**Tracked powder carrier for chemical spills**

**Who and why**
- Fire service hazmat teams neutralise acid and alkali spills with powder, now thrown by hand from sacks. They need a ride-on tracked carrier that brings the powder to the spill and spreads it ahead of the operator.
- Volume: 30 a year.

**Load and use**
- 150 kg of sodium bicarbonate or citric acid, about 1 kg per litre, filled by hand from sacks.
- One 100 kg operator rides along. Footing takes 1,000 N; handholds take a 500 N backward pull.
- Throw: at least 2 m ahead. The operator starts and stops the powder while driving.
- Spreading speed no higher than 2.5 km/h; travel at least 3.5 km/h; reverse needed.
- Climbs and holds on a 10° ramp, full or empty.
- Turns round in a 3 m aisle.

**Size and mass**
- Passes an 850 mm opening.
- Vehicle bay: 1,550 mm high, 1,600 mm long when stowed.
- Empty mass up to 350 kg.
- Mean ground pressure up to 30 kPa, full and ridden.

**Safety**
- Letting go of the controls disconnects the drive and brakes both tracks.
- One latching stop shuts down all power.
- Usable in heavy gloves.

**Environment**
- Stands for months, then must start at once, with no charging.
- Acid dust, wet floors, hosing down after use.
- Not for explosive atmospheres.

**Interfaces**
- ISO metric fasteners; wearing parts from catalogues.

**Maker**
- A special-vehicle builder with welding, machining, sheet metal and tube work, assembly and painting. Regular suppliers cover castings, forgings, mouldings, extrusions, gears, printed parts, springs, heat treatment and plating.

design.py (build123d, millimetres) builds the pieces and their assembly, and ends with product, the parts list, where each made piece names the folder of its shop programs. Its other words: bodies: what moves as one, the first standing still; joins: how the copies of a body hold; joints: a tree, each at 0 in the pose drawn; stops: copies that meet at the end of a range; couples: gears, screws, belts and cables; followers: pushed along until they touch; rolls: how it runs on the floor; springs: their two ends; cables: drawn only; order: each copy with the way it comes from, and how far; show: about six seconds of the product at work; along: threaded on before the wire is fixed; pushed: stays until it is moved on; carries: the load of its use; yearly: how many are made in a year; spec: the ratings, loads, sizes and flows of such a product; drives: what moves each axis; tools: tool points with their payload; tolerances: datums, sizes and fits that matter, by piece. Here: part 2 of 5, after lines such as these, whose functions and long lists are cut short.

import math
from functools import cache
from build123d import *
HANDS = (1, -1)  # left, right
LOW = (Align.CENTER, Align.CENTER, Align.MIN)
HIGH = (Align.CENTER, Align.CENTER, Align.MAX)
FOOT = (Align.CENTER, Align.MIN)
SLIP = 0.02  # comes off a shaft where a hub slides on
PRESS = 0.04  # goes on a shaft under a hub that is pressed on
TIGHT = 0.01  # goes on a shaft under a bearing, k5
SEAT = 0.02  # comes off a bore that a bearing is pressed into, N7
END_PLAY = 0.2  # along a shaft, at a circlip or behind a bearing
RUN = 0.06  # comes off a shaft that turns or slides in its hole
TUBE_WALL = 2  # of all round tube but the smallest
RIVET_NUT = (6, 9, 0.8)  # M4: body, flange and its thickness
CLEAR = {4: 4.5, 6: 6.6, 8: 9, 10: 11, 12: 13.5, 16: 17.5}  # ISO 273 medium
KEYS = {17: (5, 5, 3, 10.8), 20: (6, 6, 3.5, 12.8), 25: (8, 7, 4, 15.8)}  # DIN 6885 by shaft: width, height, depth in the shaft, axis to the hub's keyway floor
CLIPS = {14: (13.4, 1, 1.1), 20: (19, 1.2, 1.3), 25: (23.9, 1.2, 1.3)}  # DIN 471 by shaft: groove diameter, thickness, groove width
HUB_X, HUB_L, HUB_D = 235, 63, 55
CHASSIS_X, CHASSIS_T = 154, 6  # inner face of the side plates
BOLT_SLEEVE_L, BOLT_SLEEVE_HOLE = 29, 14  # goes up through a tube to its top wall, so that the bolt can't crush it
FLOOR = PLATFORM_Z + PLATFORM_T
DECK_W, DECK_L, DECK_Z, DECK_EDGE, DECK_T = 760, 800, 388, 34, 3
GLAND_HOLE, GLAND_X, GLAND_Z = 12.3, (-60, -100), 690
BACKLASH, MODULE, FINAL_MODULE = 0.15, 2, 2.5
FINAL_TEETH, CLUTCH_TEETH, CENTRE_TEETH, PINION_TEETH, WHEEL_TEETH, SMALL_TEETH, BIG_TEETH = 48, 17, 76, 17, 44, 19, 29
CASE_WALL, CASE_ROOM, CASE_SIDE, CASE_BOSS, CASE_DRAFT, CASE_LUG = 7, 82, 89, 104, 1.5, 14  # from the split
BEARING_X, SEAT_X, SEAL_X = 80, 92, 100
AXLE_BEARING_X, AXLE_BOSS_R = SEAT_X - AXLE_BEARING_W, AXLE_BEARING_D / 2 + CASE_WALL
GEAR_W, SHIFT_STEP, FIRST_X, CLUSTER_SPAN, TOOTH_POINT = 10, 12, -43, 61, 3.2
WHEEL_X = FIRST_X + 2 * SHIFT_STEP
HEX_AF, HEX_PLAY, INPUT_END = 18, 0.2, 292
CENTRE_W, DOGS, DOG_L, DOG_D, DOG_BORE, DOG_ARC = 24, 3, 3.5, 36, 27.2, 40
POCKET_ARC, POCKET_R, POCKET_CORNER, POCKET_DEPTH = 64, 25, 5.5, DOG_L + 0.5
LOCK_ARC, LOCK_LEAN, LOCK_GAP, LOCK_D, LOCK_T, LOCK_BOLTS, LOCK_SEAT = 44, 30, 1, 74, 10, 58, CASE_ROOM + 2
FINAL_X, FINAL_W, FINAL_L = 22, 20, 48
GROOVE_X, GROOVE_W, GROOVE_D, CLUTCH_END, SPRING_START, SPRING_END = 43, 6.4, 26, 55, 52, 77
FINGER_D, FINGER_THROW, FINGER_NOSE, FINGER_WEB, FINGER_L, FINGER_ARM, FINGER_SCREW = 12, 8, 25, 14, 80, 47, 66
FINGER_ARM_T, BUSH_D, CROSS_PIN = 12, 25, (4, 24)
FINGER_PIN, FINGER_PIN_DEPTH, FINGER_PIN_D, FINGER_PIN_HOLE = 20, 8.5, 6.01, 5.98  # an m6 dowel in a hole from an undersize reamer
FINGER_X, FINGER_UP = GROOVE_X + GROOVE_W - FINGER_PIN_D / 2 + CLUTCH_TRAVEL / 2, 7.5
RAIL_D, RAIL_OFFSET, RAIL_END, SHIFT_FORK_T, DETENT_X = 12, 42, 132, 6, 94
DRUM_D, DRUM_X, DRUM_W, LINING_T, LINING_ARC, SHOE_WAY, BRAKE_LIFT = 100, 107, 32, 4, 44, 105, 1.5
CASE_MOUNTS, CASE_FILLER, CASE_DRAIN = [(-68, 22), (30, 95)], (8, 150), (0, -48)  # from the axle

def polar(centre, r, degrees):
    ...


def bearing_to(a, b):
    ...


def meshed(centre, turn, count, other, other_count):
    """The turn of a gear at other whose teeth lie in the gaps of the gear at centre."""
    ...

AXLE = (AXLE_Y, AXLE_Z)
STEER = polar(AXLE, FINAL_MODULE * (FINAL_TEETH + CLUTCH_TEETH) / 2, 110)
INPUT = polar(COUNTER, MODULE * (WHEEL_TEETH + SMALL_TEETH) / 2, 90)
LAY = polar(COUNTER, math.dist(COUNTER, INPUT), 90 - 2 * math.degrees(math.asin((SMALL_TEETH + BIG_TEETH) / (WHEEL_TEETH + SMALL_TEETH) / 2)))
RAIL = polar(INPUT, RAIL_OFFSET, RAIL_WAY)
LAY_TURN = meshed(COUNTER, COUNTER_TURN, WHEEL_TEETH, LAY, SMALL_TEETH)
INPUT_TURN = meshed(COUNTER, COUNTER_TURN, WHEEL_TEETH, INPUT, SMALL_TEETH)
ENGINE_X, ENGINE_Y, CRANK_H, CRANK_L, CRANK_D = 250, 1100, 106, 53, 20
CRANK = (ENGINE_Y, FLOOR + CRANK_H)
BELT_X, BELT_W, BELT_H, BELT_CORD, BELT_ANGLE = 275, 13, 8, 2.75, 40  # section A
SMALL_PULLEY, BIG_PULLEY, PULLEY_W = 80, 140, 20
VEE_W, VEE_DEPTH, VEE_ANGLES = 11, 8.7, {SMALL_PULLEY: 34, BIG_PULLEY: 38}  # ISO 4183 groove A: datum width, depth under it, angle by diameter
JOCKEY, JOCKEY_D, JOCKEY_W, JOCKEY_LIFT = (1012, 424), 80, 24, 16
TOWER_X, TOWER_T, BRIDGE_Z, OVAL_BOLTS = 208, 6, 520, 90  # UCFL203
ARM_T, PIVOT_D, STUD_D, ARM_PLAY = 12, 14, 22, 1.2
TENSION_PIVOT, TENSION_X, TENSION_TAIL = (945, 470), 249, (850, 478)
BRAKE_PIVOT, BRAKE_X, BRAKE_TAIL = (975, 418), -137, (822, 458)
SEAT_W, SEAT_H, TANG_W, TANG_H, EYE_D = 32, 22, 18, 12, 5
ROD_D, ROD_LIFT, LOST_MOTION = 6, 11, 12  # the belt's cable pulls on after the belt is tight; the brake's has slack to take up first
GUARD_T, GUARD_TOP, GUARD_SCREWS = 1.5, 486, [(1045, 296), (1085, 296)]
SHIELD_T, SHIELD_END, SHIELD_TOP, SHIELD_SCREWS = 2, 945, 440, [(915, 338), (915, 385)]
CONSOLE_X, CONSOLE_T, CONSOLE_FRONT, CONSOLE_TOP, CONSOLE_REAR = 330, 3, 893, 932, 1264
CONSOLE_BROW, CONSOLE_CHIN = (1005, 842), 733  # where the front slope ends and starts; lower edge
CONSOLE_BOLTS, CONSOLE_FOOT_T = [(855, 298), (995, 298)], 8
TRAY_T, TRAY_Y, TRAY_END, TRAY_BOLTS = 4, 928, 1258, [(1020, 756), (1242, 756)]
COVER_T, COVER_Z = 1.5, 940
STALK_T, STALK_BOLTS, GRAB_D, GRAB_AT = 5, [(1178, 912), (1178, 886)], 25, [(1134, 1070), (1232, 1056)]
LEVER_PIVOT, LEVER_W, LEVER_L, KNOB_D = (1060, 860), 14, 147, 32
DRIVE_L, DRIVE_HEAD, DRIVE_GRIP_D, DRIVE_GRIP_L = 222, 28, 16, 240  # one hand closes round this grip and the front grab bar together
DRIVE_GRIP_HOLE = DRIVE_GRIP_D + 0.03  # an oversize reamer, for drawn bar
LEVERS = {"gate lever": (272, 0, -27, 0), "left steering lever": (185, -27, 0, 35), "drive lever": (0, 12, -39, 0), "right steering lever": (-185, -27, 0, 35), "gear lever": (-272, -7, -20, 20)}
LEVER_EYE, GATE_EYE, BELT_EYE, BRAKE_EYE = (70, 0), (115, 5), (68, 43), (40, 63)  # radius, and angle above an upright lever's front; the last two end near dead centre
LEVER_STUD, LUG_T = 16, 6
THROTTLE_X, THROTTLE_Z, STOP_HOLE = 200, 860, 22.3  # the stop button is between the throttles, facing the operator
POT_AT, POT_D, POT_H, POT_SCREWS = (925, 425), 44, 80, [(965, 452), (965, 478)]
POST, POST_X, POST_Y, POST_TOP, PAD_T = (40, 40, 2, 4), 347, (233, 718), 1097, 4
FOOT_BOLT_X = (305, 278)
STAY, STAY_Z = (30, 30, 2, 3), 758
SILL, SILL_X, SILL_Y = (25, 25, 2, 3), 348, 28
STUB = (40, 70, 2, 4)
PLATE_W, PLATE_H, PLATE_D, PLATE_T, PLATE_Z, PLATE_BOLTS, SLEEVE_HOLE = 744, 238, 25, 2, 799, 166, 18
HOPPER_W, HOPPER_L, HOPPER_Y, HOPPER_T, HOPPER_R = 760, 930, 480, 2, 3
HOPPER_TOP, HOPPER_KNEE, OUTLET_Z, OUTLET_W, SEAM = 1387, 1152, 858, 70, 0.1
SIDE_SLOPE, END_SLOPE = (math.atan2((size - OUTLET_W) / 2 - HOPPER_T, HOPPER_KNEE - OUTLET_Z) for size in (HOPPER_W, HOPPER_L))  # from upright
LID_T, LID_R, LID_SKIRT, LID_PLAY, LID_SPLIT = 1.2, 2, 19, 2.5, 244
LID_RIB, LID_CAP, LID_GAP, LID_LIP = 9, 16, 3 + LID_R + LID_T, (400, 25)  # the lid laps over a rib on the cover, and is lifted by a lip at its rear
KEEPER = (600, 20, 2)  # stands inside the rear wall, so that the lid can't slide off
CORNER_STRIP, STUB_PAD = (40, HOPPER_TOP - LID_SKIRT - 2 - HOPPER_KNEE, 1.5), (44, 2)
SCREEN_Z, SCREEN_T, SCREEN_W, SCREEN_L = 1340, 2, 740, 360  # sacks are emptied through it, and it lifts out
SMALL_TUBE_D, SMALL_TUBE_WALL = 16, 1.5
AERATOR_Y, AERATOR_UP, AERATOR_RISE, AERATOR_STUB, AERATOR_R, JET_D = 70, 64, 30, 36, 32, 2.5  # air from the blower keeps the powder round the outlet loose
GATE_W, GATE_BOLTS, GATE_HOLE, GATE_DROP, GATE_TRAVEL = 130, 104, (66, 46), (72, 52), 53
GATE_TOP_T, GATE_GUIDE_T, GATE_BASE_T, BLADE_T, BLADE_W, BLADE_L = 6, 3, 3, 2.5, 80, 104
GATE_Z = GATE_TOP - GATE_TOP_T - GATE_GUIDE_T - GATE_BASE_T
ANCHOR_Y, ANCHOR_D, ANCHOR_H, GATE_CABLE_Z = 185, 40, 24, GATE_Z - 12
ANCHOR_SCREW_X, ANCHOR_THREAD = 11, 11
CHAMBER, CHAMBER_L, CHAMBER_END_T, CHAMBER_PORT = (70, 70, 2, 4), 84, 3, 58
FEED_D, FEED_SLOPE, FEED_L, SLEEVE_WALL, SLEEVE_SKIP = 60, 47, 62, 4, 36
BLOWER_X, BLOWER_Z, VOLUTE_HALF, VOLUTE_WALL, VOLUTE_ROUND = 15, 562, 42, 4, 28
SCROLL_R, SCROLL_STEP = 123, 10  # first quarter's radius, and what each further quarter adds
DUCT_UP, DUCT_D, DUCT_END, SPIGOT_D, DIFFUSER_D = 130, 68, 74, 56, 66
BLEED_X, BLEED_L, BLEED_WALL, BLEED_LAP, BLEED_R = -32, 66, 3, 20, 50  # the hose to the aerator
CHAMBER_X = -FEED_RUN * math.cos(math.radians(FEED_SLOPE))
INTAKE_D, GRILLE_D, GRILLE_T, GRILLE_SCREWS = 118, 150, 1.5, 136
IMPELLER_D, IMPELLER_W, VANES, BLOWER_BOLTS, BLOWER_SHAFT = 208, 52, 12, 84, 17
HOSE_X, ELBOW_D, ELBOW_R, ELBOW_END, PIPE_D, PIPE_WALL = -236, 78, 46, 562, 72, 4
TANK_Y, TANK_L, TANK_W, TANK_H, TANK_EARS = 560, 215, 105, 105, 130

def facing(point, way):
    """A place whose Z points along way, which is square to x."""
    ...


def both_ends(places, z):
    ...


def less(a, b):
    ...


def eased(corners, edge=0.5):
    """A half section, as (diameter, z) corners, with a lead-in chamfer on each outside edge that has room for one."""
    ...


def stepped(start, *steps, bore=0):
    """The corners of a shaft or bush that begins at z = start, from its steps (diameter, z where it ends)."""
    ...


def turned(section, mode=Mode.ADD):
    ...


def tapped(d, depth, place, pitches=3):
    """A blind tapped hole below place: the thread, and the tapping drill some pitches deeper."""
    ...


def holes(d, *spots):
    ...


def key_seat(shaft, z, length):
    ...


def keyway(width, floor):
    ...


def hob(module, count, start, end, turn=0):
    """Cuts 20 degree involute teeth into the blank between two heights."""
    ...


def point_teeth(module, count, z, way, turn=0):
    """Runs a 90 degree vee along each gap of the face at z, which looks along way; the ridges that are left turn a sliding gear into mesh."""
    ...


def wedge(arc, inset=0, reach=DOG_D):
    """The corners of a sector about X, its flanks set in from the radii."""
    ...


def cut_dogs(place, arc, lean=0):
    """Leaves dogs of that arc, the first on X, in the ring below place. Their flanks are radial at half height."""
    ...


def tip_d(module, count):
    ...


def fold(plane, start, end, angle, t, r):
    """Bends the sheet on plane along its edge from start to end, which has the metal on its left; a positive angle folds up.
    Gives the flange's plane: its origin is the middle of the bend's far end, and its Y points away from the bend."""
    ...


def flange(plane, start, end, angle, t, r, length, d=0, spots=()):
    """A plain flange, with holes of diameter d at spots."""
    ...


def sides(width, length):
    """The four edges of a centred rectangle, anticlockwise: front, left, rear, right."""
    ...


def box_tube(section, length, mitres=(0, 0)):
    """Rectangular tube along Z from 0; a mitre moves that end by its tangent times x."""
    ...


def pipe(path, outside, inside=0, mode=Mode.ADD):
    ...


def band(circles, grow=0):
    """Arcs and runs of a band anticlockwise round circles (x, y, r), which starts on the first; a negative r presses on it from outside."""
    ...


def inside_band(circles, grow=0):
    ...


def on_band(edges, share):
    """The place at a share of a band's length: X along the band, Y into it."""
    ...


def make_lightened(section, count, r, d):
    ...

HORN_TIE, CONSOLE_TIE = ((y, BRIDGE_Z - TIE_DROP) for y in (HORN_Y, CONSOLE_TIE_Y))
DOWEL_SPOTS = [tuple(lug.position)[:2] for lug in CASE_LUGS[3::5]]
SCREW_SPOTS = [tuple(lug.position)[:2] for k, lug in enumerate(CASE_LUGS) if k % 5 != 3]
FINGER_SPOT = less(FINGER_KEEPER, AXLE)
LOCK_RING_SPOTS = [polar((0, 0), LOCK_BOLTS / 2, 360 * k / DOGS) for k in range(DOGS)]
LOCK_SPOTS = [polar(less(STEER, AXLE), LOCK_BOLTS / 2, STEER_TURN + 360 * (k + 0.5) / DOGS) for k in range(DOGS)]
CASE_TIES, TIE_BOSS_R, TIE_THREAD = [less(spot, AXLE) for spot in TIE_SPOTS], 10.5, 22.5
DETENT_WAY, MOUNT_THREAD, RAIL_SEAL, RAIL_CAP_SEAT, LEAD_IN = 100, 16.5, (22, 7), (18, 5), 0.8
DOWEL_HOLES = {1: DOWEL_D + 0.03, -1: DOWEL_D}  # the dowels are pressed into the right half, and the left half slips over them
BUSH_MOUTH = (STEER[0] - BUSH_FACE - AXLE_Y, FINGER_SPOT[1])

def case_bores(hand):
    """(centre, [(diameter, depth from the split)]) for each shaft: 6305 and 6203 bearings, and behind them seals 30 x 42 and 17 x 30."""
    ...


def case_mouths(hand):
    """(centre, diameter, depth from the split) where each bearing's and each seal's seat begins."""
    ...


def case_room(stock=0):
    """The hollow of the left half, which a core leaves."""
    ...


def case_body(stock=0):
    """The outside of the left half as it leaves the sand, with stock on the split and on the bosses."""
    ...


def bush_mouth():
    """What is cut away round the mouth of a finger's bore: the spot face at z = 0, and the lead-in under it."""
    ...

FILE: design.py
def make_case(hand):
    with BuildPart() as case:
        add(case_body())
        add(case_room(), mode=Mode.SUBTRACT)
        for centre, steps in case_bores(hand):
            for d, depth in steps:
                with Locations((*centre, AXLE_BEARING_X)):
                    Cylinder(d / 2, depth - AXLE_BEARING_X, align=LOW, mode=Mode.SUBTRACT)
        with Locations((*less(STEER, AXLE), LOCK_SEAT)):
            Cylinder(LOCK_D / 2 + 1, 4, align=HIGH, mode=Mode.SUBTRACT)  # spot face for the lock ring
        for centre, d, depth in case_mouths(hand):
            with Locations((*centre, depth)):
                Cone(d / 2 + LEAD_IN, d / 2 - LEAD_IN, 2 * LEAD_IN, align=LOW, mode=Mode.SUBTRACT)
        for d, spots in ((RAIL_D, [less(RAIL, AXLE)]), (16, [CASE_FILLER, CASE_DRAIN]), (DOWEL_HOLES[hand], DOWEL_SPOTS), (CLEAR[8], LOCK_SPOTS), (CLEAR[8] if hand > 0 else 8, SCREW_SPOTS)):
            with Locations(*spots):
                Hole(d / 2)
        for spot in CASE_MOUNTS + CASE_TIES:
            tapped(10, TIE_THREAD if spot in CASE_TIES else MOUNT_THREAD, Pos(*spot, CASE_BOSS), 2)
        with Locations((*FINGER_SPOT, FINGER_X)):
            Cylinder(6 / 2, CASE_SIDE, align=LOW, mode=Mode.SUBTRACT)  # for the screw that keeps the finger's bush in
        with Locations(Location((*FINGER_SPOT, FINGER_X), (0, 90, 0))):
            Cylinder(BUSH_D / 2, 60, mode=Mode.SUBTRACT)
        with Locations(Location((*BUSH_MOUTH, FINGER_X), (0, -90, 0))):
            add(bush_mouth(), mode=Mode.SUBTRACT)
        if hand > 0:
            with Locations(Plane((*less(RAIL, AXLE), DETENT_X), z_dir=(*polar((0, 0), 1, DETENT_WAY), 0)).location):
                Cylinder(8 / 2, 40, align=LOW, mode=Mode.SUBTRACT)
        d, depth = RAIL_CAP_SEAT if hand > 0 else RAIL_SEAL
        with Locations((*less(RAIL, AXLE), CASE_BOSS)):
            Cylinder(d / 2, depth, align=HIGH, mode=Mode.SUBTRACT)
        if hand < 0:
            mirror(about=Plane.XY, mode=Mode.REPLACE)
    return case.part


AXLE_END, AXLE_THREAD = HUB_X + HUB_L - 2, 20
AXLE_KEYS = [(FINAL_X + FINAL_L / 2, 45), (HUB_X + HUB_L / 2 - 2, 50)]  # middle, length
AXLE_SHAFT = eased(stepped(FINAL_X - 6, (25 - SLIP, FINAL_X - CLIPS[25][2]), (CLIPS[25][0], FINAL_X), (25 - SLIP, AXLE_BEARING_X), (25 + TIGHT, SEAT_X), (30, HUB_X), (25 - SLIP, AXLE_END)))
FINAL_GEAR = eased(stepped(0, (tip_d(FINAL_MODULE, FINAL_TEETH), FINAL_W), (44, FINAL_L), bore=25))
AXLE_SPACER = eased(stepped(0, (32, AXLE_BEARING_X - FINAL_X - FINAL_L - END_PLAY), bore=25.2))
CASE_SPACER = eased(stepped(0, (20, CHASSIS_X - CASE_BOSS), bore=CLEAR[10]))


def make_axle():
    with BuildPart() as axle:
        turned(AXLE_SHAFT)
        for middle, length in AXLE_KEYS:
            key_seat(25, middle, length)
        tapped(10, AXLE_THREAD, Pos(0, 0, AXLE_END))
    return axle.part


def make_final_gear():
    with BuildPart() as gear:
        turned(FINAL_GEAR)
        hob(FINAL_MODULE, FINAL_TEETH, 0, FINAL_W)
        keyway(KEYS[25][0], KEYS[25][3])
    return gear.part


JOURNAL = 17 + TIGHT
CENTRE_SEAT, CENTRE_WEB, CENTRE_HOLES = 21, CENTRE_W / 2 - POCKET_DEPTH, (9, 51, 25)
STEERING_SHAFT = eased(stepped(-SEAT_X, (17, -SPRING_END), (20 - RUN, -CENTRE_WEB), (CENTRE_SEAT + PRESS, CENTRE_WEB), (20 - RUN, SPRING_END), (17, SEAT_X)))  # js6: its bearings wait in the case, as they can't pass the final gears
CENTRE_GEAR = eased(stepped(-CENTRE_W / 2, (tip_d(MODULE, CENTRE_TEETH), CENTRE_W / 2), bore=CENTRE_SEAT))
# A steering lever draws its pinion's square dogs out of the centre gear, and then puts its outer dogs into the lock ring, which stops that track.
# With both levers pulled, both tracks are locked. The lock dogs' flanks lean, so that they let go under load as soon as the hand does
LOCK_X = CLUTCH_END + 2 * DOG_L + LOCK_GAP  # the tips of the ring's dogs
CLUTCH_PINION = eased([(DOG_BORE, CENTRE_W / 2), *stepped(CENTRE_W / 2 - DOG_L, (DOG_D, CENTRE_W / 2), (tip_d(FINAL_MODULE, CLUTCH_TEETH), GROOVE_X), (GROOVE_D, GROOVE_X + GROOVE_W), (DOG_D, CLUTCH_END + DOG_L), bore=DOG_BORE),
                       (DOG_BORE, SPRING_START), (20, SPRING_START), (20, CENTRE_W / 2)], 0.3)
LOCK_RING = eased([*stepped(LOCK_X, (DOG_D, LOCK_SEAT - LOCK_T), (LOCK_D, LOCK_SEAT), bore=DOG_BORE)[:-1], (40.1, LOCK_SEAT), (40.1, BEARING_X - END_PLAY), (DOG_BORE, BEARING_X - END_PLAY)], 0.3)  # centred on the shaft's bearing
SPRING_SEAT = stepped(0, (26, 1.5), (23, BEARING_X - SPRING_END), bore=17.2)


def make_centre_gear():
    with BuildPart() as gear:
        add(make_lightened(CENTRE_GEAR, *CENTRE_HOLES))
        hob(MODULE, CENTRE_TEETH, -CENTRE_W / 2, CENTRE_W / 2)
        with BuildSketch(mode=Mode.PRIVATE) as pocket:  # takes one of a pinion's dogs
            Polygon(*wedge(POCKET_ARC)[::-1], align=None)
            Circle(POCKET_R, mode=Mode.INTERSECT)
            fillet(pocket.vertices().group_by(SortBy.DISTANCE)[-1].filter_by(lambda corner: abs(corner.Y) > 1), POCKET_CORNER)
        for end in both_ends([Rot(0, 0, 360 * k / DOGS) for k in range(DOGS)], CENTRE_WEB):
            extrude(end * pocket.sketch, amount=POCKET_DEPTH, dir=Plane(end).z_dir, mode=Mode.SUBTRACT)
    return gear.part


def make_clutch_pinion():
    with BuildPart() as pinion:
        turned(CLUTCH_PINION)
        hob(FINAL_MODULE, CLUTCH_TEETH, CENTRE_W / 2, GROOVE_X)
        cut_dogs(Location((0, 0, CENTRE_W / 2 - DOG_L), (180, 0, 0)), DOG_ARC)
        cut_dogs(Pos(0, 0, CLUTCH_END + DOG_L), LOCK_ARC, LOCK_LEAN)
    return pinion.part


def make_lock_ring():
    with BuildPart() as ring:
        turned(LOCK_RING)
        cut_dogs(Location((0, 0, LOCK_X), (180, 0, 0)), LOCK_ARC, LOCK_LEAN)
        with Locations(*LOCK_RING_SPOTS):
            Hole(8 / 2, LOCK_SEAT + 1)
    return ring.part


PINION_HALF, WHEEL_L = -WHEEL_X - GEAR_W / 2, 26
WHEEL_END = -PINION_HALF - WHEEL_L
COUNTER_KEY, DRUM_KEY = (20, WHEEL_END + WHEEL_L / 2 - 1, 20), (17, -DRUM_X - DRUM_W / 2 + 0.5, 20)  # shaft, middle, length
COUNTERSHAFT = eased(stepped(-SEAT_X, (JOURNAL, -BEARING_X), (20 - SLIP, WHEEL_END - CLIPS[20][2]), (CLIPS[20][0], WHEEL_END), (20 - SLIP, -PINION_HALF),
                             (tip_d(MODULE, PINION_TEETH), PINION_HALF), (22, BEARING_X), (JOURNAL, SEAT_X)))
COUNTER_WHEEL = eased(stepped(0, (tip_d(MODULE, WHEEL_TEETH), GEAR_W), (36, WHEEL_L - END_PLAY), bore=20))
LAY_SEAT, LAY_SHOULDER, LAY_WHEEL_L = 24, FIRST_X + GEAR_W / 2, 18
LAY_WHEEL = eased(stepped(0, (tip_d(MODULE, BIG_TEETH), GEAR_W), (38, LAY_WHEEL_L), bore=LAY_SEAT))
LAY_SMALL = (WHEEL_X - GEAR_W / 2, FIRST_X - 2 * SHIFT_STEP + CLUSTER_SPAN + GEAR_W / 2)
LAYSHAFT = eased(stepped(1 - DRUM_X - DRUM_W, (17 - SLIP, -SEAT_X), (JOURNAL, -BEARING_X), (22, LAY_SHOULDER - LAY_WHEEL_L), (LAY_SEAT + PRESS, LAY_SHOULDER), (28, LAY_SMALL[0]), (LAY_SEAT + PRESS, LAY_SMALL[1]), (22, BEARING_X), (JOURNAL, SEAT_X)))
LAY_PINION = eased(stepped(LAY_SMALL[0], (tip_d(MODULE, SMALL_TEETH), LAY_SMALL[1]), bore=LAY_SEAT), 0.3)
CLUSTER_SMALL, CLUSTER_BIG = (-GEAR_W / 2, GEAR_W / 2), (CLUSTER_SPAN - GEAR_W / 2, CLUSTER_SPAN + GEAR_W / 2)
CLUSTER_SEAT, CLUSTER_TURN = 26, meshed(LAY, LAY_TURN, SMALL_TEETH, INPUT, BIG_TEETH) - INPUT_TURN
SLIDING_PINION = eased(stepped(CLUSTER_SMALL[0], (tip_d(MODULE, SMALL_TEETH), CLUSTER_SMALL[1]), bore=CLUSTER_SEAT), 0.3)  # the two pinions are pointed first and then pressed on
CLUSTER = eased(stepped(CLUSTER_SMALL[0], (CLUSTER_SEAT + PRESS, CLUSTER_SMALL[1]), (30, CLUSTER_BIG[0]), (tip_d(MODULE, BIG_TEETH), CLUSTER_BIG[1]), (GROOVE_D, CLUSTER_BIG[1] + GROOVE_W), (38, CLUSTER_BIG[1] + GROOVE_W + 4), bore=HEX_AF), 0.3)
INPUT_SHAFT = eased(stepped(-SEAT_X, (JOURNAL, -BEARING_X), (HEX_AF / math.cos(math.pi / 6), BEARING_X), (JOURNAL, SEAT_X), (17 - SLIP, INPUT_END)))
INPUT_KEY = (BELT_X, 25)


def make_countershaft():
    with BuildPart() as shaft:
        turned(COUNTERSHAFT)
        hob(MODULE, PINION_TEETH, -PINION_HALF, PINION_HALF)
        key_seat(*COUNTER_KEY)
    return shaft.part


def make_counter_wheel():
    with BuildPart() as wheel:
        turned(COUNTER_WHEEL)
        hob(MODULE, WHEEL_TEETH, 0, GEAR_W)
        point_teeth(MODULE, WHEEL_TEETH, GEAR_W, 1)
        keyway(KEYS[20][0], KEYS[20][3])
    return wheel.part


def make_layshaft():
    with BuildPart() as shaft:
        turned(LAYSHAFT)
        key_seat(*DRUM_KEY)
    return shaft.part


def make_lay_pinion():
    with BuildPart() as pinion:
        turned(LAY_PINION)
        hob(MODULE, SMALL_TEETH, *LAY_SMALL)
        point_teeth(MODULE, SMALL_TEETH, LAY_SMALL[1], 1)
    return pinion.part


def make_lay_wheel():
    with BuildPart() as wheel:
        turned(LAY_WHEEL)
        hob(MODULE, BIG_TEETH, 0, GEAR_W)
        point_teeth(MODULE, BIG_TEETH, 0, -1)
        point_teeth(MODULE, BIG_TEETH, GEAR_W, 1)
    return wheel.part


def make_sliding_pinion():
    with BuildPart() as pinion:
        turned(SLIDING_PINION)
        hob(MODULE, SMALL_TEETH, *CLUSTER_SMALL)
        for z, way in zip(CLUSTER_SMALL, (-1, 1)):
            point_teeth(MODULE, SMALL_TEETH, z, way)
    return pinion.part


def make_cluster():
    with BuildPart() as cluster:
        turned(CLUSTER)
        hob(MODULE, BIG_TEETH, *CLUSTER_BIG, CLUSTER_TURN)
        point_teeth(MODULE, BIG_TEETH, CLUSTER_BIG[0], -1, CLUSTER_TURN)
        with BuildSketch():
            RegularPolygon((HEX_AF + HEX_PLAY) / 2, 6, major_radius=False)
        extrude(amount=2 * CLUSTER_SPAN, both=True, mode=Mode.SUBTRACT)
    return cluster.part


def make_input_shaft():
    with BuildPart() as shaft:
        turned(INPUT_SHAFT)
        with BuildSketch():
            RegularPolygon(HEX_AF / 2, 6, major_radius=False)
        extrude(amount=INPUT_END, both=True, mode=Mode.INTERSECT)
        key_seat(17, *INPUT_KEY)
    return shaft.part


NOTCHES = [DETENT_X + k * SHIFT_STEP for k in range(-2, 3)]  # reverse, neutral, first, neutral, second
NOTCH_W, NOTCH_DEPTH, RAIL_THREAD = 4, 1, 12
SHIFT_RAIL = eased([(0, -RAIL_END), (RAIL_D - RUN, -RAIL_END), *[p for z in NOTCHES for p in ((RAIL_D - RUN, z - NOTCH_W / 2), (RAIL_D - 2 * NOTCH_DEPTH, z - 0.6), (RAIL_D - 2 * NOTCH_DEPTH, z + 0.6), (RAIL_D - RUN, z + NOTCH_W / 2))],
                    (RAIL_D - RUN, RAIL_END), (0, RAIL_END)])
RAIL_CAP_BORE, RAIL_CAP_DEPTH = 13, RAIL_END + 2 * SHIFT_STEP + 2 - CASE_BOSS
RAIL_CAP = eased(stepped(0.5 - RAIL_CAP_SEAT[1], (RAIL_CAP_SEAT[0] + PRESS, 0), (22, RAIL_CAP_DEPTH + 7)))  # keeps the oil in and the powder off the rail's notches
# The finger, its bush and its arm go into the case as one. The bush reaches to the finger's web, so that friction takes under half of the pin's throw
FINGER_GROOVE, FINGER_ARM_Z = FINGER_SCREW - FINGER_NOSE, FINGER_L - FINGER_ARM_T - 1
BUSH_RING_Z, JOURNAL_RING_Z, CROSS_PIN_Z = FINGER_GROOVE + 8.3, FINGER_ARM_Z - 12, FINGER_ARM_Z + FINGER_ARM_T / 2
FINGER_BUSH = eased(stepped(FINGER_WEB + END_PLAY, (BUSH_D - SLIP, FINGER_GROOVE - 3.1), (BUSH_D - 6, FINGER_GROOVE + 3.1), (BUSH_D - SLIP, BUSH_RING_Z - 1.3), (BUSH_D - 3.2, BUSH_RING_Z + 1.3), (BUSH_D - SLIP, FINGER_ARM_Z - END_PLAY), bore=FINGER_D))
FINGER = eased(stepped(0, (BUSH_D - 0.4, FINGER_WEB), (FINGER_D - RUN, JOURNAL_RING_Z - 1), (FINGER_D - 2.4, JOURNAL_RING_Z + 1), (FINGER_D - RUN, FINGER_L)), 0.3)


def make_shift_rail():
    with BuildPart() as rail:
        turned(SHIFT_RAIL)
        tapped(6, RAIL_THREAD, Rot(180, 0, 0) * Pos(0, 0, RAIL_END))  # for the end of the shift cable
    return rail.part


def make_rail_cap():
    with BuildPart() as cap:
        turned(RAIL_CAP)
        Cylinder(RAIL_CAP_BORE / 2, 2 * RAIL_CAP_DEPTH, mode=Mode.SUBTRACT)
    return cap.part


def make_shift_fork():
    with BuildPart() as fork:
        with BuildSketch():
            add(inside_band([(0, 0, 21), (RAIL_OFFSET, 0, 13)]))
            with Locations((-15, 0)):
                SlotCenterToCenter(30, GROOVE_D + 1, mode=Mode.SUBTRACT)
            with Locations((-8, 0)):
                Rectangle(30, 50, align=(Align.MAX, Align.CENTER), mode=Mode.SUBTRACT)
            holes(RAIL_D + 0.1, (RAIL_OFFSET, 0))
        extrude(amount=SHIFT_FORK_T)
    return fork.part


def make_finger():
    with BuildPart() as finger:
        turned(FINGER)
        with Locations((FINGER_THROW, 0)):
            Cylinder(FINGER_PIN_HOLE / 2, FINGER_PIN_DEPTH + 2, align=LOW, mode=Mode.SUBTRACT)
        with Locations(Location((0, 0, CROSS_PIN_Z), (0, 90, 0))):
            Hole(CROSS_PIN[0] / 2, FINGER_D)
    return finger.part


def make_finger_arm():
    with BuildPart() as arm:
        with BuildSketch():
            add(inside_band([(0, 0, CROSS_PIN[1] / 2 + 1), (FINGER_ARM, 0, 8)]))
            holes(FINGER_D, (0, 0))
            holes(EYE_D + 1, (FINGER_ARM, 0))
        extrude(amount=FINGER_ARM_T)
        with Locations(Location((0, 0, FINGER_ARM_T / 2), (90, 0, 0))):
            Hole(CROSS_PIN[0] / 2, CROSS_PIN[1])
    return arm.part


# Belt drive and brake
def vee_rim(pitch_d):
    """The corners of a pulley's rim with one groove for an A belt, from its right face to its left."""
    top, floor = pitch_d + 2 * BELT_CORD, pitch_d - 2 * VEE_DEPTH
    wide, narrow = (VEE_W / 2 + up * math.tan(math.radians(VEE_ANGLES[pitch_d] / 2)) for up in (BELT_CORD, -VEE_DEPTH))
    return [(top, -PULLEY_W / 2), (top, -wide), (floor, -narrow), (floor, narrow), (top, wide), (top, PULLEY_W / 2)]


PULLEY_HUB, PULLEY_HOLES, PULLEY_HOLE_R, PULLEY_HOLE_D = 38, 5, 42, 25
ENGINE_KEYWAY = (5, CRANK_D / 2 + 2.8)
ENGINE_PULLEY_END = ENGINE_X + CRANK_L + 1 - BELT_X
ENGINE_PULLEY = eased([(CRANK_D, -PULLEY_W / 2), *vee_rim(SMALL_PULLEY), (PULLEY_HUB, PULLEY_W / 2), (PULLEY_HUB, ENGINE_PULLEY_END), (CRANK_D, ENGINE_PULLEY_END)])
INPUT_PULLEY = eased([(17, -PULLEY_W / 2), *vee_rim(BIG_PULLEY), (PULLEY_HUB, PULLEY_W / 2), (PULLEY_HUB, 24), (17, 24)])
DRUM = eased(stepped(0, (PULLEY_HUB, 12), (DRUM_D, DRUM_W), bore=17))
GRUB_Z = {"engine": 19, "input": 15, "drum": 6}
JOCKEY_ROLLER = eased([(27, JOCKEY_W / 2), (JOCKEY_D, JOCKEY_W / 2), (JOCKEY_D, -JOCKEY_W / 2), (32 - SEAT, -JOCKEY_W / 2), (32 - SEAT, 10), (27, 10)])  # its shoulder lies between the bearings and the arm, which keeps it on


def make_keyed_wheel(section, width, floor, grub_z, spokes=0):
    """A pulley or drum on a key, with a set screw square to it."""
    with BuildPart() as wheel:
        turned(section)
        keyway(width, floor)
        with Locations(Location((0, 0, grub_z), (-90, 0, 0))):
            Cylinder(6 / 2, PULLEY_HUB / 2 + 1, align=LOW, mode=Mode.SUBTRACT)
        if spokes:
            with PolarLocations(PULLEY_HOLE_R, spokes):
                Hole(PULLEY_HOLE_D / 2)
    return wheel.part


def make_belt():
    wheels = [(*INPUT, BIG_PULLEY / 2), (*CRANK, SMALL_PULLEY / 2), (*JOCKEY, -JOCKEY_D / 2 - BELT_CORD)]
    cord, narrow = band(wheels), BELT_W / 2 - BELT_H * math.tan(math.radians(BELT_ANGLE / 2))
    with BuildPart() as belt:
        with BuildSketch(Plane(on_band(cord, 0) * Plane.YZ.location)):
            Polygon((-BELT_CORD, -BELT_W / 2), (-BELT_CORD, BELT_W / 2), (BELT_H - BELT_CORD, narrow), (BELT_H - BELT_CORD, -narrow), align=None)
        sweep(path=Wire(cord))
    return belt.part


def spring_seat(seat, depth):
    with Locations(seat):
        Rectangle(SEAT_W, depth, align=(Align.CENTER, Align.MAX))


def make_tension_arm():
    """The cable's rod goes through its tail, and lifts it by the belt spring underneath."""
    tail, roller = less(TENSION_TAIL, TENSION_PIVOT), less(JOCKEY, TENSION_PIVOT)
    with BuildPart() as arm:
        with BuildSketch():
            add(inside_band([(0, 0, 16), (*roller, 15)]))
            add(inside_band([(0, 0, 14), (tail[0] + 12, tail[1] - SEAT_H / 2, 9)]))
            spring_seat(tail, SEAT_H)
            holes(PIVOT_D, (0, 0))
            holes(12, roller)
        extrude(amount=ARM_T)
        with Locations(Location((*tail, ARM_T / 2), (90, 0, 0))):
            Hole(CLEAR[ROD_D] / 2, SEAT_H + 1)
    return arm.part


SHOE = polar((0, 0), math.dist(BRAKE_PIVOT, LAY), bearing_to(BRAKE_PIVOT, LAY) - BRAKE_LIFT)  # centre of the shoe's arc, lifted off the drum


def shoe_arc(inner, outer):
    with BuildSketch() as sector:
        with BuildLine():
            arcs = [CenterArc(SHOE, r, SHOE_WAY - LINING_ARC / 2, LINING_ARC) for r in (inner, outer)]
            for end in (0, 1):
                Line(arcs[0] @ end, arcs[1] @ end)
        make_face()
    return sector.sketch


def make_brake_lever():
    tail = less(BRAKE_TAIL, BRAKE_PIVOT)
    with BuildPart() as lever:
        with BuildSketch():
            add(inside_band([(0, 0, 16), (tail[0] + 8, tail[1] - 20, 9)]))
            Polygon(*[polar(SHOE, DRUM_D / 2 + 15, SHOE_WAY + k * LINING_ARC / 2) for k in HANDS], (-20, 0), (-72, 8), align=None)
            add(shoe_arc(DRUM_D / 2 + LINING_T, DRUM_D / 2 + 20))
            spring_seat(tail, SEAT_H + LOST_MOTION + 3)
            with Locations(tail):
                Rectangle(TANG_W, TANG_H, align=FOOT)  # centres the spring
            with Locations((tail[0], tail[1] - (SEAT_H + LOST_MOTION) / 2)):
                SlotCenterToCenter(LOST_MOTION, EYE_D + 4, rotation=90, mode=Mode.SUBTRACT)  # the cable's pin pulls on its top, and sinks in it once the shoe has landed
            holes(PIVOT_D, (0, 0))
        extrude(amount=ARM_T)
    return lever.part


def make_brake_lining():
    with BuildPart() as lining:
        extrude(shoe_arc(DRUM_D / 2, DRUM_D / 2 + LINING_T), amount=ARM_T)
    return lining.part


def make_belt_guard():
    """Closes in the jockey and the engine pulley as far as the engine, and meets the pulley guard in front."""
    front, r = 1024, 2
    rim = [(1106, FLOOR + 6), (CRANK[0] + 56, CRANK[1] - 32), (CRANK[0] + 56, CRANK[1] + 52), (1068, GUARD_TOP), (front, GUARD_TOP)]
    inner = CONSOLE_X - CONSOLE_T - r - ENGINE_X
    with BuildPart() as guard:
        with BuildSketch():
            Polygon((front, FLOOR + 6), *rim, align=None)
            holes(CLEAR[6], *GUARD_SCREWS)
        extrude(amount=GUARD_T)
        edges = [(polar(a, r, bearing_to(a, b)), polar(b, r, bearing_to(b, a))) for a, b in zip(rim, rim[1:])]  # relieved at the corners
        for edge, length in zip(edges, (inner - 3, inner - 3, inner + 4)):
            flange(Plane.XY, *edge, -90, GUARD_T, r, length)
        roof = fold(Plane.XY, *edges[-1], -90, GUARD_T, r)
        rear = math.dist(*edges[-1]) / 2
        nose = SHIELD_END + r + GUARD_T - front - rear
        with BuildSketch(roof):
            Polygon((-rear, 0), (rear, 0), (rear, inner + 10), (nose, inner + 10), (nose, r), (-rear, r), align=None)
        extrude(amount=GUARD_T)
        flange(roof, (nose, inner - 18), (nose, r), -90, GUARD_T, r, GUARD_TOP - SHIELD_TOP - 5)
    return guard.part


def make_pulley_guard():
    front, rear, top, low = INPUT[0] - 88, SHIELD_END, SHIELD_TOP, FLOOR + 44
    with BuildPart() as guard:
        with BuildSketch():
            Polygon((front, low), (rear, low), (rear, top), (front, top), align=None)
            holes(CLEAR[6], *SHIELD_SCREWS)
        extrude(amount=SHIELD_T)
        flange(Plane.XY, (front, top), (front, low), -90, SHIELD_T, SHIELD_T, 66)
        flange(Plane.XY, (rear, top), (front, top), -90, SHIELD_T, SHIELD_T, 56)
    return guard.part


# Console
def make_console_side(hand):
    front, back = CONSOLE_FRONT + 2 * CONSOLE_T, (BRIDGE_Z - 40, CONSOLE_BROW[1] - 10)  # the front edge is folded in between these heights
    with BuildPart() as side:
        with BuildSketch() as face:
            Polygon((836, FLOOR + 4), (1020, FLOOR + 4), (1016, 547), (1047, 626), (1181, CONSOLE_CHIN), (CONSOLE_REAR, CONSOLE_CHIN), (CONSOLE_REAR, CONSOLE_TOP), (CONSOLE_BROW[0], CONSOLE_TOP),
                    (front + 4, CONSOLE_BROW[1] + 4), (front, back[1]), (front, back[0]), (front + 6, back[0] - 10), (front + 6, 350), (836, 320), align=None)
            fillet([v for v in face.vertices() if abs(v.X - front) > 7], 10)
            holes(CLEAR[8], *CONSOLE_BOLTS, CONSOLE_TIE, *TRAY_BOLTS, *STALK_BOLTS)
            if hand > 0:
                holes(CLEAR[6], *POT_SCREWS, *SHIELD_SCREWS)
        extrude(amount=CONSOLE_T)
        flange(Plane.XY, (front, back[1]), (front, back[0]), -90, CONSOLE_T, CONSOLE_T, 36)
        if hand < 0:
            mirror(about=Plane.XY, mode=Mode.REPLACE)
    return side.part


CONSOLE_IN = CONSOLE_X - CONSOLE_T
LEVER_X = [x for x, *_ in LEVERS.values()]
DRIVE_CABLE_X = LEVERS["drive lever"][0] + ARM_T / 2 + 3  # its two cables hang beside it
# Each cable's lever, its eye on that lever, and where its sheath ends on the tray
CONTROLS = {"gate": ("gate lever", GATE_EYE, (LEVER_X[0], 949)), "left": ("left steering lever", LEVER_EYE, (LEVER_X[1], 993)), "belt": ("drive lever", BELT_EYE, (DRIVE_CABLE_X, 1005)),
            "brake": ("drive lever", BRAKE_EYE, (DRIVE_CABLE_X, 1036)), "right": ("right steering lever", LEVER_EYE, (LEVER_X[3], 993)), "gear": ("gear lever", LEVER_EYE, (LEVER_X[4], 993))}
PULL_SPOTS, PUSH_SPOTS = ([CONTROLS[name][2] for name in names] for names in (("left", "belt", "brake", "right"), ("gate", "gear")))


def make_lever_tray():
    """Ties the console's sides, and carries the levers and the upper ends of their cable sheaths"""
    half, middle = CONSOLE_IN - 2 * TRAY_T, (TRAY_Y + TRAY_END) / 2
    with BuildPart() as tray:
        with BuildSketch():
            with Locations((0, middle)):
                Rectangle(2 * half, TRAY_END - TRAY_Y)
            with Locations((0, 1174)):
                RectangleRounded(2 * half - 50, 128, 20, mode=Mode.SUBTRACT)
            with Locations((0, TRAY_Y)):
                RectangleRounded(2 * half - 140, 96, 20, mode=Mode.SUBTRACT)
            holes(8, *PULL_SPOTS)
            holes(GLAND_HOLE, *PUSH_SPOTS)
        extrude(amount=TRAY_T)
        for hand in HANDS:
            spots = [(hand * (middle - y), z - CONSOLE_CHIN - 2 * TRAY_T) for y, z in TRAY_BOLTS]
            flange(Plane.XY, *[(hand * half, y) for y in (TRAY_Y, TRAY_END)[::hand]], 90, TRAY_T, TRAY_T, 32, CLEAR[8], spots)
    return tray.part


def make_lever_lug():
    with BuildPart() as lug:
        with BuildSketch():
            drop = CONSOLE_CHIN + TRAY_T - LEVER_PIVOT[1]
            Circle(20)
            Polygon((-20, 0), (-40, drop), (40, drop), (20, 0), align=None)
            holes(PIVOT_D + 0.2, (0, 0))
        extrude(amount=LUG_T)
    return lug.part


KNOB_THREAD = 14


def eye_spot(eye, lean=0, pivot=(0, 0)):
    return polar(pivot, eye[0], 180 - eye[1] - lean)


def lever_blank(length, *eyes):
    Rectangle(LEVER_W, length, align=FOOT)
    for eye in eyes:
        add(inside_band([(0, 0, 17), (*eye_spot(eye), 9)]))
    holes(PIVOT_D, (0, 0))
    holes(EYE_D, *[eye_spot(eye) for eye in eyes])


def make_lever(eye=LEVER_EYE):
    with BuildPart() as lever:
        with BuildSketch():
            lever_blank(LEVER_L, eye)
        extrude(amount=ARM_T)
        tapped(6, KNOB_THREAD, facing((0, LEVER_L, ARM_T / 2), (0, 1, 0)))
    return lever.part

def make_drive_lever():
    with BuildPart() as lever:
        with BuildSketch():
            lever_blank(DRIVE_L, BELT_EYE, BRAKE_EYE)
            with Locations((0, DRIVE_L)):
                Circle(DRIVE_HEAD / 2)
            holes(DRIVE_GRIP_HOLE, (0, DRIVE_L))
        extrude(amount=ARM_T)
        with Locations(facing((0, DRIVE_L, ARM_T / 2), (0, 1, 0))):
            Cylinder(6 / 2, DRIVE_HEAD, align=LOW, mode=Mode.SUBTRACT)  # for the grip's set screw
    return lever.part


DRIVE_GRIP = eased(stepped(-DRIVE_GRIP_L / 2, (DRIVE_GRIP_D, DRIVE_GRIP_L / 2)), 2)


def slot_end(angle, way):
    """Where the edge of a lever at that angle meets the top of the cover."""
    return LEVER_PIVOT[0] + (COVER_Z - LEVER_PIVOT[1]) * math.tan(math.radians(angle)) + way * (LEVER_W / 2 / math.cos(math.radians(angle)) + 0.05)


def make_console_cover():
    half, rear = CONSOLE_IN - 2 * COVER_T, CONSOLE_REAR - 2 * COVER_T
    slope = bearing_to((CONSOLE_FRONT, CONSOLE_BROW[1]), (CONSOLE_BROW[0], CONSOLE_TOP))
    with BuildPart() as cover:
        with BuildSketch():
            with Locations((0, CONSOLE_BROW[0])):
                Rectangle(2 * half, rear - CONSOLE_BROW[0], align=FOOT)
            for x, lean, first, last in LEVERS.values():
                with Locations((x, slot_end(lean + first, -1))):
                    Rectangle(ARM_T + 4, slot_end(lean + last, 1) - slot_end(lean + first, -1), align=FOOT, mode=Mode.SUBTRACT)  # its ends are the lever's stops
        extrude(amount=COVER_T)
        flange(Plane.XY, (-half, CONSOLE_BROW[0]), (half, CONSOLE_BROW[0]), -slope, COVER_T, COVER_T, 146)
        down = COVER_Z - 2 * COVER_T - THROTTLE_Z
        panel = flange(Plane.XY, (half, rear), (-half, rear), -90, COVER_T, COVER_T, 155, 10.2, [(hand * THROTTLE_X, down) for hand in HANDS])
        with Locations(panel * Pos(0, down)):
            Hole(STOP_HOLE / 2, 2 * COVER_T)
        for hand in HANDS:
            spots = [(hand * ((CONSOLE_BROW[0] + rear) / 2 - y), COVER_Z - 2 * COVER_T - z) for y, z in STALK_BOLTS]
            flange(Plane.XY, *[(hand * half, y) for y in (CONSOLE_BROW[0], rear)[::hand]], -90, COVER_T, COVER_T, 64, CLEAR[8], spots)
    return cover.part


def make_stalk():
    y = STALK_BOLTS[0][0]
    with BuildPart() as stalk:
        with BuildSketch() as face:
            Polygon((y - 20, 868), (y + 20, 868), (y + 20, 995), (y + 86, 1045), (y + 66, 1082), (y - 60, 1086), (y - 80, 1045), (y - 20, 995), align=None)
            fillet(face.vertices(), 14)
            holes(CLEAR[8], *STALK_BOLTS)
        extrude(amount=STALK_T)
    return stalk.part


# Stand and hopper
POST_FOOT = DECK_Z + PAD_T
PLATE_BOLT_Z = [PLATE_Z + k * PLATE_BOLTS / 2 for k in HANDS]
SIDE_STAY_L, CROSS_STAY_L = POST_Y[1] - POST_Y[0] - POST[1], 2 * POST_X - POST[0]
SIDE_STAY_X = POST_X + (POST[0] - STAY[0]) / 2
TANK_BOLT_Y = [TANK_Y + k * TANK_EARS / 2 for k in HANDS]
NOZZLE_SCREW_X = [HOSE_X + k * 44 for k in HANDS]
SIDE_SILL_L, REAR_SILL_L = POST_Y[0] - POST[1] / 2 - SILL_Y, 2 * POST_X + SILL[0]
STUB_X = (HOPPER_W - STUB[0]) / 2
STUB_L = HOPPER_KNEE - HOPPER_T * math.tan(SIDE_SLOPE / 2) - STUB[0] / 2 / math.tan(SIDE_SLOPE) - POST_TOP - PAD_T
STUB_MITRE = 90 - math.degrees(SIDE_SLOPE)


def make_front_post():
    with BuildPart() as post:
        box_tube(POST, POST_TOP - POST_FOOT)
        with Locations(*[Location((0, 0, z - POST_FOOT), (90, 0, 0)) for z in PLATE_BOLT_Z]):
            Hole(CLEAR[10] / 2, POST[1])
            Cylinder(SLEEVE_HOLE / 2, POST[1], align=LOW, mode=Mode.SUBTRACT)
    return post.part


def make_tank_stay():
    with BuildPart() as stay:
        box_tube(STAY, SIDE_STAY_L)
        with Locations(*[Location((0, 0, y - POST_Y[0] - POST[1] / 2), (90, 0, 0)) for y in TANK_BOLT_Y]):
            Hole(CLEAR[8] / 2, STAY[1])
            Cylinder(BOLT_SLEEVE_HOLE / 2, STAY[1], align=HIGH, mode=Mode.SUBTRACT)
    return stay.part


def make_front_sill():
    with BuildPart() as sill:
        box_tube(SILL, 2 * SILL_X, (45, -45))
        with Locations(*[Location((0, 0, SILL_X + x), (-90, 0, 0)) for x in NOZZLE_SCREW_X]):
            Cylinder(RIVET_NUT[0] / 2, SILL[1], align=LOW, mode=Mode.SUBTRACT)
    return sill.part


def make_post_foot():
    with BuildPart() as foot:
        with BuildSketch() as face:
            with Locations((POST[0] / 2 + 4, 0)):
                Rectangle(POST_X + POST[0] / 2 + 18 - FOOT_BOLT_X[1], POST[1], align=(Align.MAX, Align.CENTER))
            fillet(face.vertices(), 3)
            holes(CLEAR[8], *[(x - POST_X, 0) for x in FOOT_BOLT_X])
            holes(6, (0, 0))  # drains the post
        extrude(amount=PAD_T)
    return foot.part


def make_post_cap():
    with BuildPart() as cap:
        with BuildSketch():
            RectangleRounded(60, 100, 4)
            holes(6, (0, 0))  # vent
        extrude(amount=PAD_T)
    return cap.part


def make_hopper_panel(size, slope, other_slope, aerated=False):
    """An upright wall and its part of the taper; Y points down and Z into the hopper. The inside edges of neighbours meet, which leaves a vee for the weld."""
    half, back = size / 2 - HOPPER_T - SEAM, HOPPER_R * math.tan(slope / 2)
    wall, slant = HOPPER_TOP - HOPPER_KNEE - back, (HOPPER_KNEE - OUTLET_Z) / math.cos(slope) - back
    knee = half - back * math.cos(slope) * math.tan(other_slope)
    with BuildPart() as panel:
        with BuildSketch():
            Polygon((-half, 0), (half, 0), (half, wall - 3), (knee, wall), (-knee, wall), (-half, wall - 3), align=None)
        extrude(amount=HOPPER_T)
        with BuildSketch(fold(Plane.XY, (knee, wall), (-knee, wall), math.degrees(slope), HOPPER_T, HOPPER_R)):
            Polygon((-knee, 0), (knee, 0), (OUTLET_W / 2 - SEAM, slant), (SEAM - OUTLET_W / 2, slant), align=None)
            if aerated:
                holes(SMALL_TUBE_D + 0.2, *[(k * AERATOR_Y, slant - AERATOR_UP) for k in HANDS])
        extrude(amount=HOPPER_T)
    return panel.part


def make_corner_strip():
    with BuildPart() as strip:
        with BuildSketch():
            Rectangle(*CORNER_STRIP[:2], align=FOOT)
        extrude(amount=CORNER_STRIP[2])
    return strip.part


def make_stub_pad():
    """Laps from a stub onto the upright wall."""
    with BuildPart() as pad:
        with BuildSketch():
            Circle(STUB[1] / 2)
            Rectangle(STUB[1], STUB_PAD[0], align=(Align.CENTER, Align.MAX))
        extrude(amount=STUB_PAD[1])
    return pad.part


# The aerator is a loop of tube round the outlet, with jets in its underside. Both ends come out through the right side: one has the hose, the other a cap for blowing it clean
WALL_IN = Vector(math.cos(SIDE_SLOPE), 0, math.sin(SIDE_SLOPE))  # square to the right side's taper
AERATOR_PORTS = [Vector(-OUTLET_W / 2 - AERATOR_UP * math.sin(SIDE_SLOPE), k * AERATOR_Y, AERATOR_UP * math.cos(SIDE_SLOPE)) for k in HANDS]  # from the outlet's middle
AERATOR_Z = AERATOR_PORTS[0].Z + AERATOR_RISE * WALL_IN.Z
AERATOR_END = OUTLET_W / 2 + AERATOR_Z * math.tan(SIDE_SLOPE) - (SMALL_TUBE_D / 2 + 0.05) / WALL_IN.X  # it lies on the left side
JET_SPOTS = [(x, k * AERATOR_Y) for k in HANDS for x in (-42, -10, 22, 54)] + [(AERATOR_END, k * 20) for k in HANDS]


def aerator_path():
    legs = [[port - WALL_IN * AERATOR_STUB, port + WALL_IN * AERATOR_RISE, Vector(AERATOR_END, port.Y, AERATOR_Z)] for port in AERATOR_PORTS]
    with BuildLine() as path:
        FilletPolyline(*legs[0], *legs[1][::-1], radius=AERATOR_R)
    return path.wire()


def make_aerator():
    with BuildPart() as aerator:
        pipe(aerator_path(), SMALL_TUBE_D, SMALL_TUBE_D - 2 * SMALL_TUBE_WALL)
        with Locations(*[(*spot, AERATOR_Z) for spot in JET_SPOTS]):
            Cylinder(JET_D / 2, SMALL_TUBE_D, align=HIGH, mode=Mode.SUBTRACT)
    return aerator.part


LID_W = HOPPER_W + 2 * (LID_PLAY - LID_R)
COVER_L, LID_L = (abs(HOPPER_Y + k * (HOPPER_L / 2 + LID_PLAY - LID_R) - LID_SPLIT) - LID_GAP for k in (-1, 1))


def lid_sheet(length):
    """A top with a skirt outside the hopper on three edges. Gives the plane of the middle skirt."""
    with BuildSketch() as top:
        Rectangle(LID_W, length)
    extrude(top.sketch, amount=LID_T)
    return [flange(Plane.XY, *edge, -90, LID_T, LID_R, LID_SKIRT - LID_T - LID_R) for edge in sides(LID_W, length)[1:]][1]


def make_hopper_cover():
    with BuildPart() as cover:
        lid_sheet(COVER_L)
        flange(Plane.XY, *sides(LID_W, COVER_L)[0], 90, LID_T, LID_R, LID_RIB - LID_T - LID_R)
    return cover.part


def make_lid():
    skirt, web = LID_SKIRT - LID_T - LID_R, LID_RIB + 0.5 - LID_T - 2 * LID_R
    with BuildPart() as lid:
        flange(lid_sheet(LID_L), (LID_LIP[0] / 2, skirt), (-LID_LIP[0] / 2, skirt), 90, LID_T, LID_R, LID_LIP[1])
        riser = flange(Plane.XY, *sides(LID_W, LID_L)[0], 90, LID_T, LID_R, web)
        flange(riser, (LID_W / 2, web), (-LID_W / 2, web), -90, LID_T, LID_R, LID_CAP)
    return lid.part


def make_lid_keeper():
    with BuildPart() as keeper:
        with BuildSketch() as face:
            Rectangle(*KEEPER[:2], align=FOOT)
            fillet(face.vertices().group_by(Axis.Y)[-1], 10)
        extrude(amount=KEEPER[2])
    return keeper.part


SCREEN_BAR_L, SCREEN_BAR_Y = HOPPER_W - 2 * HOPPER_T - 2 * SEAM, (SCREEN_L - SMALL_TUBE_D) / 2 + 1


def make_lump_screen():
    """Lies on two bars, and its folded edges hang outside them."""
    with BuildPart() as screen:
        with BuildSketch():
            Rectangle(SCREEN_W, SCREEN_L)
            with GridLocations(30, 172, 24, 2):
                Rectangle(22, 160, mode=Mode.SUBTRACT)  # holds back what would jam the gate
        extrude(amount=SCREEN_T)
        for edge in sides(SCREEN_W, SCREEN_L)[::2]:
            flange(Plane.XY, *edge, -90, SCREEN_T, SCREEN_T, SMALL_TUBE_D)
    return screen.part


def make_front_plate():
    width, height = PLATE_W - 4 * PLATE_T, PLATE_H - 4 * PLATE_T
    with BuildPart() as plate:
        with BuildSketch():
            Rectangle(width, height)
            holes(CLEAR[10], *GridLocations(2 * POST_X, PLATE_BOLTS, 2, 2))
        extrude(amount=PLATE_T)
        for edge in sides(width, height):
            flange(Plane.XY, *edge, -90, PLATE_T, PLATE_T, PLATE_D - 2 * PLATE_T)
    return plate.part


PLATE_SPACER = eased(stepped(POST[2] - POST[1], (SLEEVE_HOLE - 0.3, PLATE_D - PLATE_T), bore=CLEAR[10]))  # goes through the post to its rear wall, so that the bolt can't crush it

# Gate and eductor
# The blade's round nose shuts just past the hole in the flange and the larger one in the base, so that it pushes powder down the spigot and into no pocket
BLADE_TAB, GATE_FRONT, BLADE_NOSE, WIPER = 64, -66, GATE_DROP[1] / 2 + 3, (8, 6.7)
BLADE_END = GATE_TRAVEL - BLADE_NOSE + BLADE_L  # when open
TAB_Y = BLADE_END + 6
GATE_SPOTS = [(i * GATE_BOLTS / 2, k * GATE_BOLTS / 2) for i in HANDS for k in HANDS]
GATE_SLOT = (TAB_Y - GATE_TRAVEL - 2, TAB_Y + 2 * BLADE_T + 1)


def gate_outline(rear, bolt_d):
    with Locations((0, (GATE_FRONT + rear) / 2)):
        RectangleRounded(GATE_W, rear - GATE_FRONT, 10)
    holes(bolt_d, *GATE_SPOTS)


def make_gate_flange():
    with BuildPart() as plate:
        with BuildSketch():
            gate_outline(-GATE_FRONT, 6)
            SlotOverall(*GATE_HOLE, mode=Mode.SUBTRACT)
        extrude(amount=GATE_TOP_T)
    return plate.part


def blade_outline(length, play=0):
    """From its nose at the origin."""
    with BuildSketch() as outline:
        Rectangle(BLADE_W + 2 * play, length, align=FOOT)
        fillet(outline.vertices().group_by(Axis.Y)[0], BLADE_NOSE)
    return outline.sketch


def make_gate_guide():
    with BuildPart() as guide:
        with BuildSketch():
            gate_outline(BLADE_END + 9, CLEAR[6])
            with Locations((0, -BLADE_NOSE - 0.1)):
                add(blade_outline(BLADE_L + GATE_TRAVEL + 0.2, 0.3), mode=Mode.SUBTRACT)  # its ends stop the blade
            with Locations((0, BLADE_END)):
                Rectangle(BLADE_TAB + 4, 30, mode=Mode.SUBTRACT)
        extrude(amount=GATE_GUIDE_T)
    return guide.part


def make_gate_base():
    with BuildPart() as base:
        with BuildSketch():
            gate_outline(ANCHOR_Y + ANCHOR_D / 2 + 2, CLEAR[6])
            SlotOverall(*GATE_DROP, mode=Mode.SUBTRACT)
            holes(CLEAR[6], *[(k * ANCHOR_SCREW_X, ANCHOR_Y) for k in HANDS])
            with Locations((0, sum(GATE_SLOT) / 2)):
                Rectangle(BLADE_TAB + 2, GATE_SLOT[1] - GATE_SLOT[0], mode=Mode.SUBTRACT)
        extrude(amount=GATE_BASE_T)
    return base.part


def make_gate_blade():
    with BuildPart() as blade:
        with BuildSketch():
            with Locations((0, BLADE_END - BLADE_L)):
                add(blade_outline(BLADE_L))
            with Locations((0, BLADE_END)):
                Rectangle(BLADE_TAB, TAB_Y - BLADE_END, align=FOOT)
        extrude(amount=BLADE_T)
        eye = GATE_Z + GATE_BASE_T - BLADE_T - GATE_CABLE_Z
        flange(Plane.XY, (BLADE_TAB / 2, TAB_Y), (-BLADE_TAB / 2, TAB_Y), -90, BLADE_T, BLADE_T, eye + 9, EYE_D + 1, [(0, eye)])
    return blade.part


def make_gate_wiper():
    with BuildPart() as wiper:
        Box(BLADE_W, *WIPER, align=(Align.CENTER, Align.MIN, Align.MAX))
    return wiper.part


CABLE_ANCHOR = eased(stepped(-ANCHOR_H, (ANCHOR_D, 0)), 1)


def make_cable_anchor():
    with BuildPart() as anchor:
        turned(CABLE_ANCHOR)
        for k in HANDS:
            tapped(6, ANCHOR_THREAD, Pos(k * ANCHOR_SCREW_X, 0, 0))
        with Locations(Location((0, 0, GATE_CABLE_Z - GATE_Z), (90, 0, 0))):
            Hole(CABLE_HUB_D / 2, ANCHOR_D)
    return anchor.part


def make_feed_spigot():
    with BuildPart() as spigot:
        with Locations((0, 0, FEED_L)):
            Cylinder(FEED_D / 2, FEED_L + FEED_D, align=HIGH)
        Hole(FEED_D / 2 - TUBE_WALL)
        split(bisect_by=Plane((0, 0, 0), z_dir=(-1, 0, math.tan(math.radians(FEED_SLOPE)))))
    return spigot.part


def make_chamber():
    with BuildPart() as chamber:
        box_tube(CHAMBER, CHAMBER_L)
        with BuildSketch(Plane((0, 0, CHAMBER_L / 2), x_dir=(0, 0, 1), z_dir=(0, 1, 0))):
            SlotOverall(*GATE_DROP)
        extrude(amount=CHAMBER[1], mode=Mode.SUBTRACT)
    return chamber.part


def make_chamber_end():
    with BuildPart() as end:
        with BuildSketch():
            RectangleRounded(CHAMBER[0], CHAMBER[1], CHAMBER[3])
            holes(CHAMBER_PORT + 0.2, (0, 0))
        extrude(amount=CHAMBER_END_T)
    return end.part


# At the engine's limit of 7,500 rpm the impeller takes 1.2 kW and gives 4.7 kPa, so 0.15 cubic metres a second leave the 46 jet at 88 m/s, and the nozzle at 54
BEAD_Z, BEAD_W, BEAD_D, JET, THROAT, DIFFUSER_L, ELBOW_SCREW_Z = -24, 5, 61, 46, 52, 32, 19
AIR_NOZZLE = eased([*stepped(-30, (SPIGOT_D, BEAD_Z), (BEAD_D, BEAD_Z + BEAD_W), (SPIGOT_D, -3), (BEAD_D, 0), (CHAMBER_PORT, 5), bore=52)[:-1], (JET + 3, 38), (JET, 38), (JET, 28)], 0.4)
DIFFUSER = eased([*stepped(-CHAMBER_END_T - 2, (CHAMBER_PORT, 0), (DIFFUSER_D, DIFFUSER_L), bore=THROAT + 3)[:-1], (DIFFUSER_D - 5, DIFFUSER_L), (THROAT, 4), (THROAT, 0)], 0.4)
INLET_X, OUTLET_X = (CHAMBER_X + k * (CHAMBER_L / 2 + CHAMBER_END_T) for k in HANDS)


def make_diffuser():
    with BuildPart() as diffuser:
        turned(DIFFUSER)
        with Locations(Location((0, 0, ELBOW_SCREW_Z), (0, 90, 0))):
            Hole(4 / 2, DIFFUSER_D)
    return diffuser.part


# Blower: X across, Y up, Z forwards from the volute's split
SCROLL = [(polar((0, 0), SCROLL_STEP / math.sqrt(2), 225 + 90 * k), SCROLL_R + k * SCROLL_STEP, 90 + 90 * k) for k in range(4)]  # centre, radius, start angle of each quarter
VOLUTE_LUG_H = 12
VOLUTE_LUGS = [polar(SCROLL[k][0], SCROLL[k][1] + 6, angle) for k, angle in ((0, 150), (1, 200), (1, 255), (2, 305), (2, 355), (3, 45))] + [(-45, DUCT_UP + DUCT_D / 2 + 5)]
GRILLE_SPOTS = [polar((0, 0), GRILLE_SCREWS / 2, 45 + 90 * k) for k in range(4)]
BLOWER_SPOTS = [polar((0, 0), BLOWER_BOLTS / 2, 45 + 90 * k) for k in range(4)]
BLEED = Location((BLEED_X, DUCT_UP, 0), (-135, 0, 0))  # a spigot on the duct, up and backwards


def scroll(inset):
    with BuildPart() as body:
        for centre, r, start in SCROLL:
            with BuildSketch(Plane((*centre, 0), x_dir=(*polar((0, 0), 1, start), 0), z_dir=(*polar((0, 0), 1, start - 90), 0))) as section:
                Rectangle(r - inset, 2 * (VOLUTE_HALF - inset), align=(Align.MIN, Align.CENTER))
                fillet(section.vertices().group_by(Axis.X)[-1], VOLUTE_ROUND - inset)
            revolve(axis=Axis((*centre, 0), (0, 0, 1)), revolution_arc=90 - inset / 2 * (start == SCROLL[-1][2]))
        with BuildSketch(Plane.XZ) as section:  # the impeller's room
            Rectangle(SCROLL_R - SCROLL_STEP - inset, 2 * (VOLUTE_HALF - inset), align=(Align.MIN, Align.CENTER))
            fillet(section.vertices().group_by(Axis.X)[-1], VOLUTE_ROUND - inset)
        revolve(axis=Axis.Z)
        with Locations(Location((0, DUCT_UP, 0), (0, -90, 0))):
            r = SPIGOT_D / 2 + 0.15 if inset else DUCT_D / 2
            Cylinder(r, DUCT_END + inset, align=LOW)
            Cone(r - 13, r, 50, align=HIGH)
    return body.part
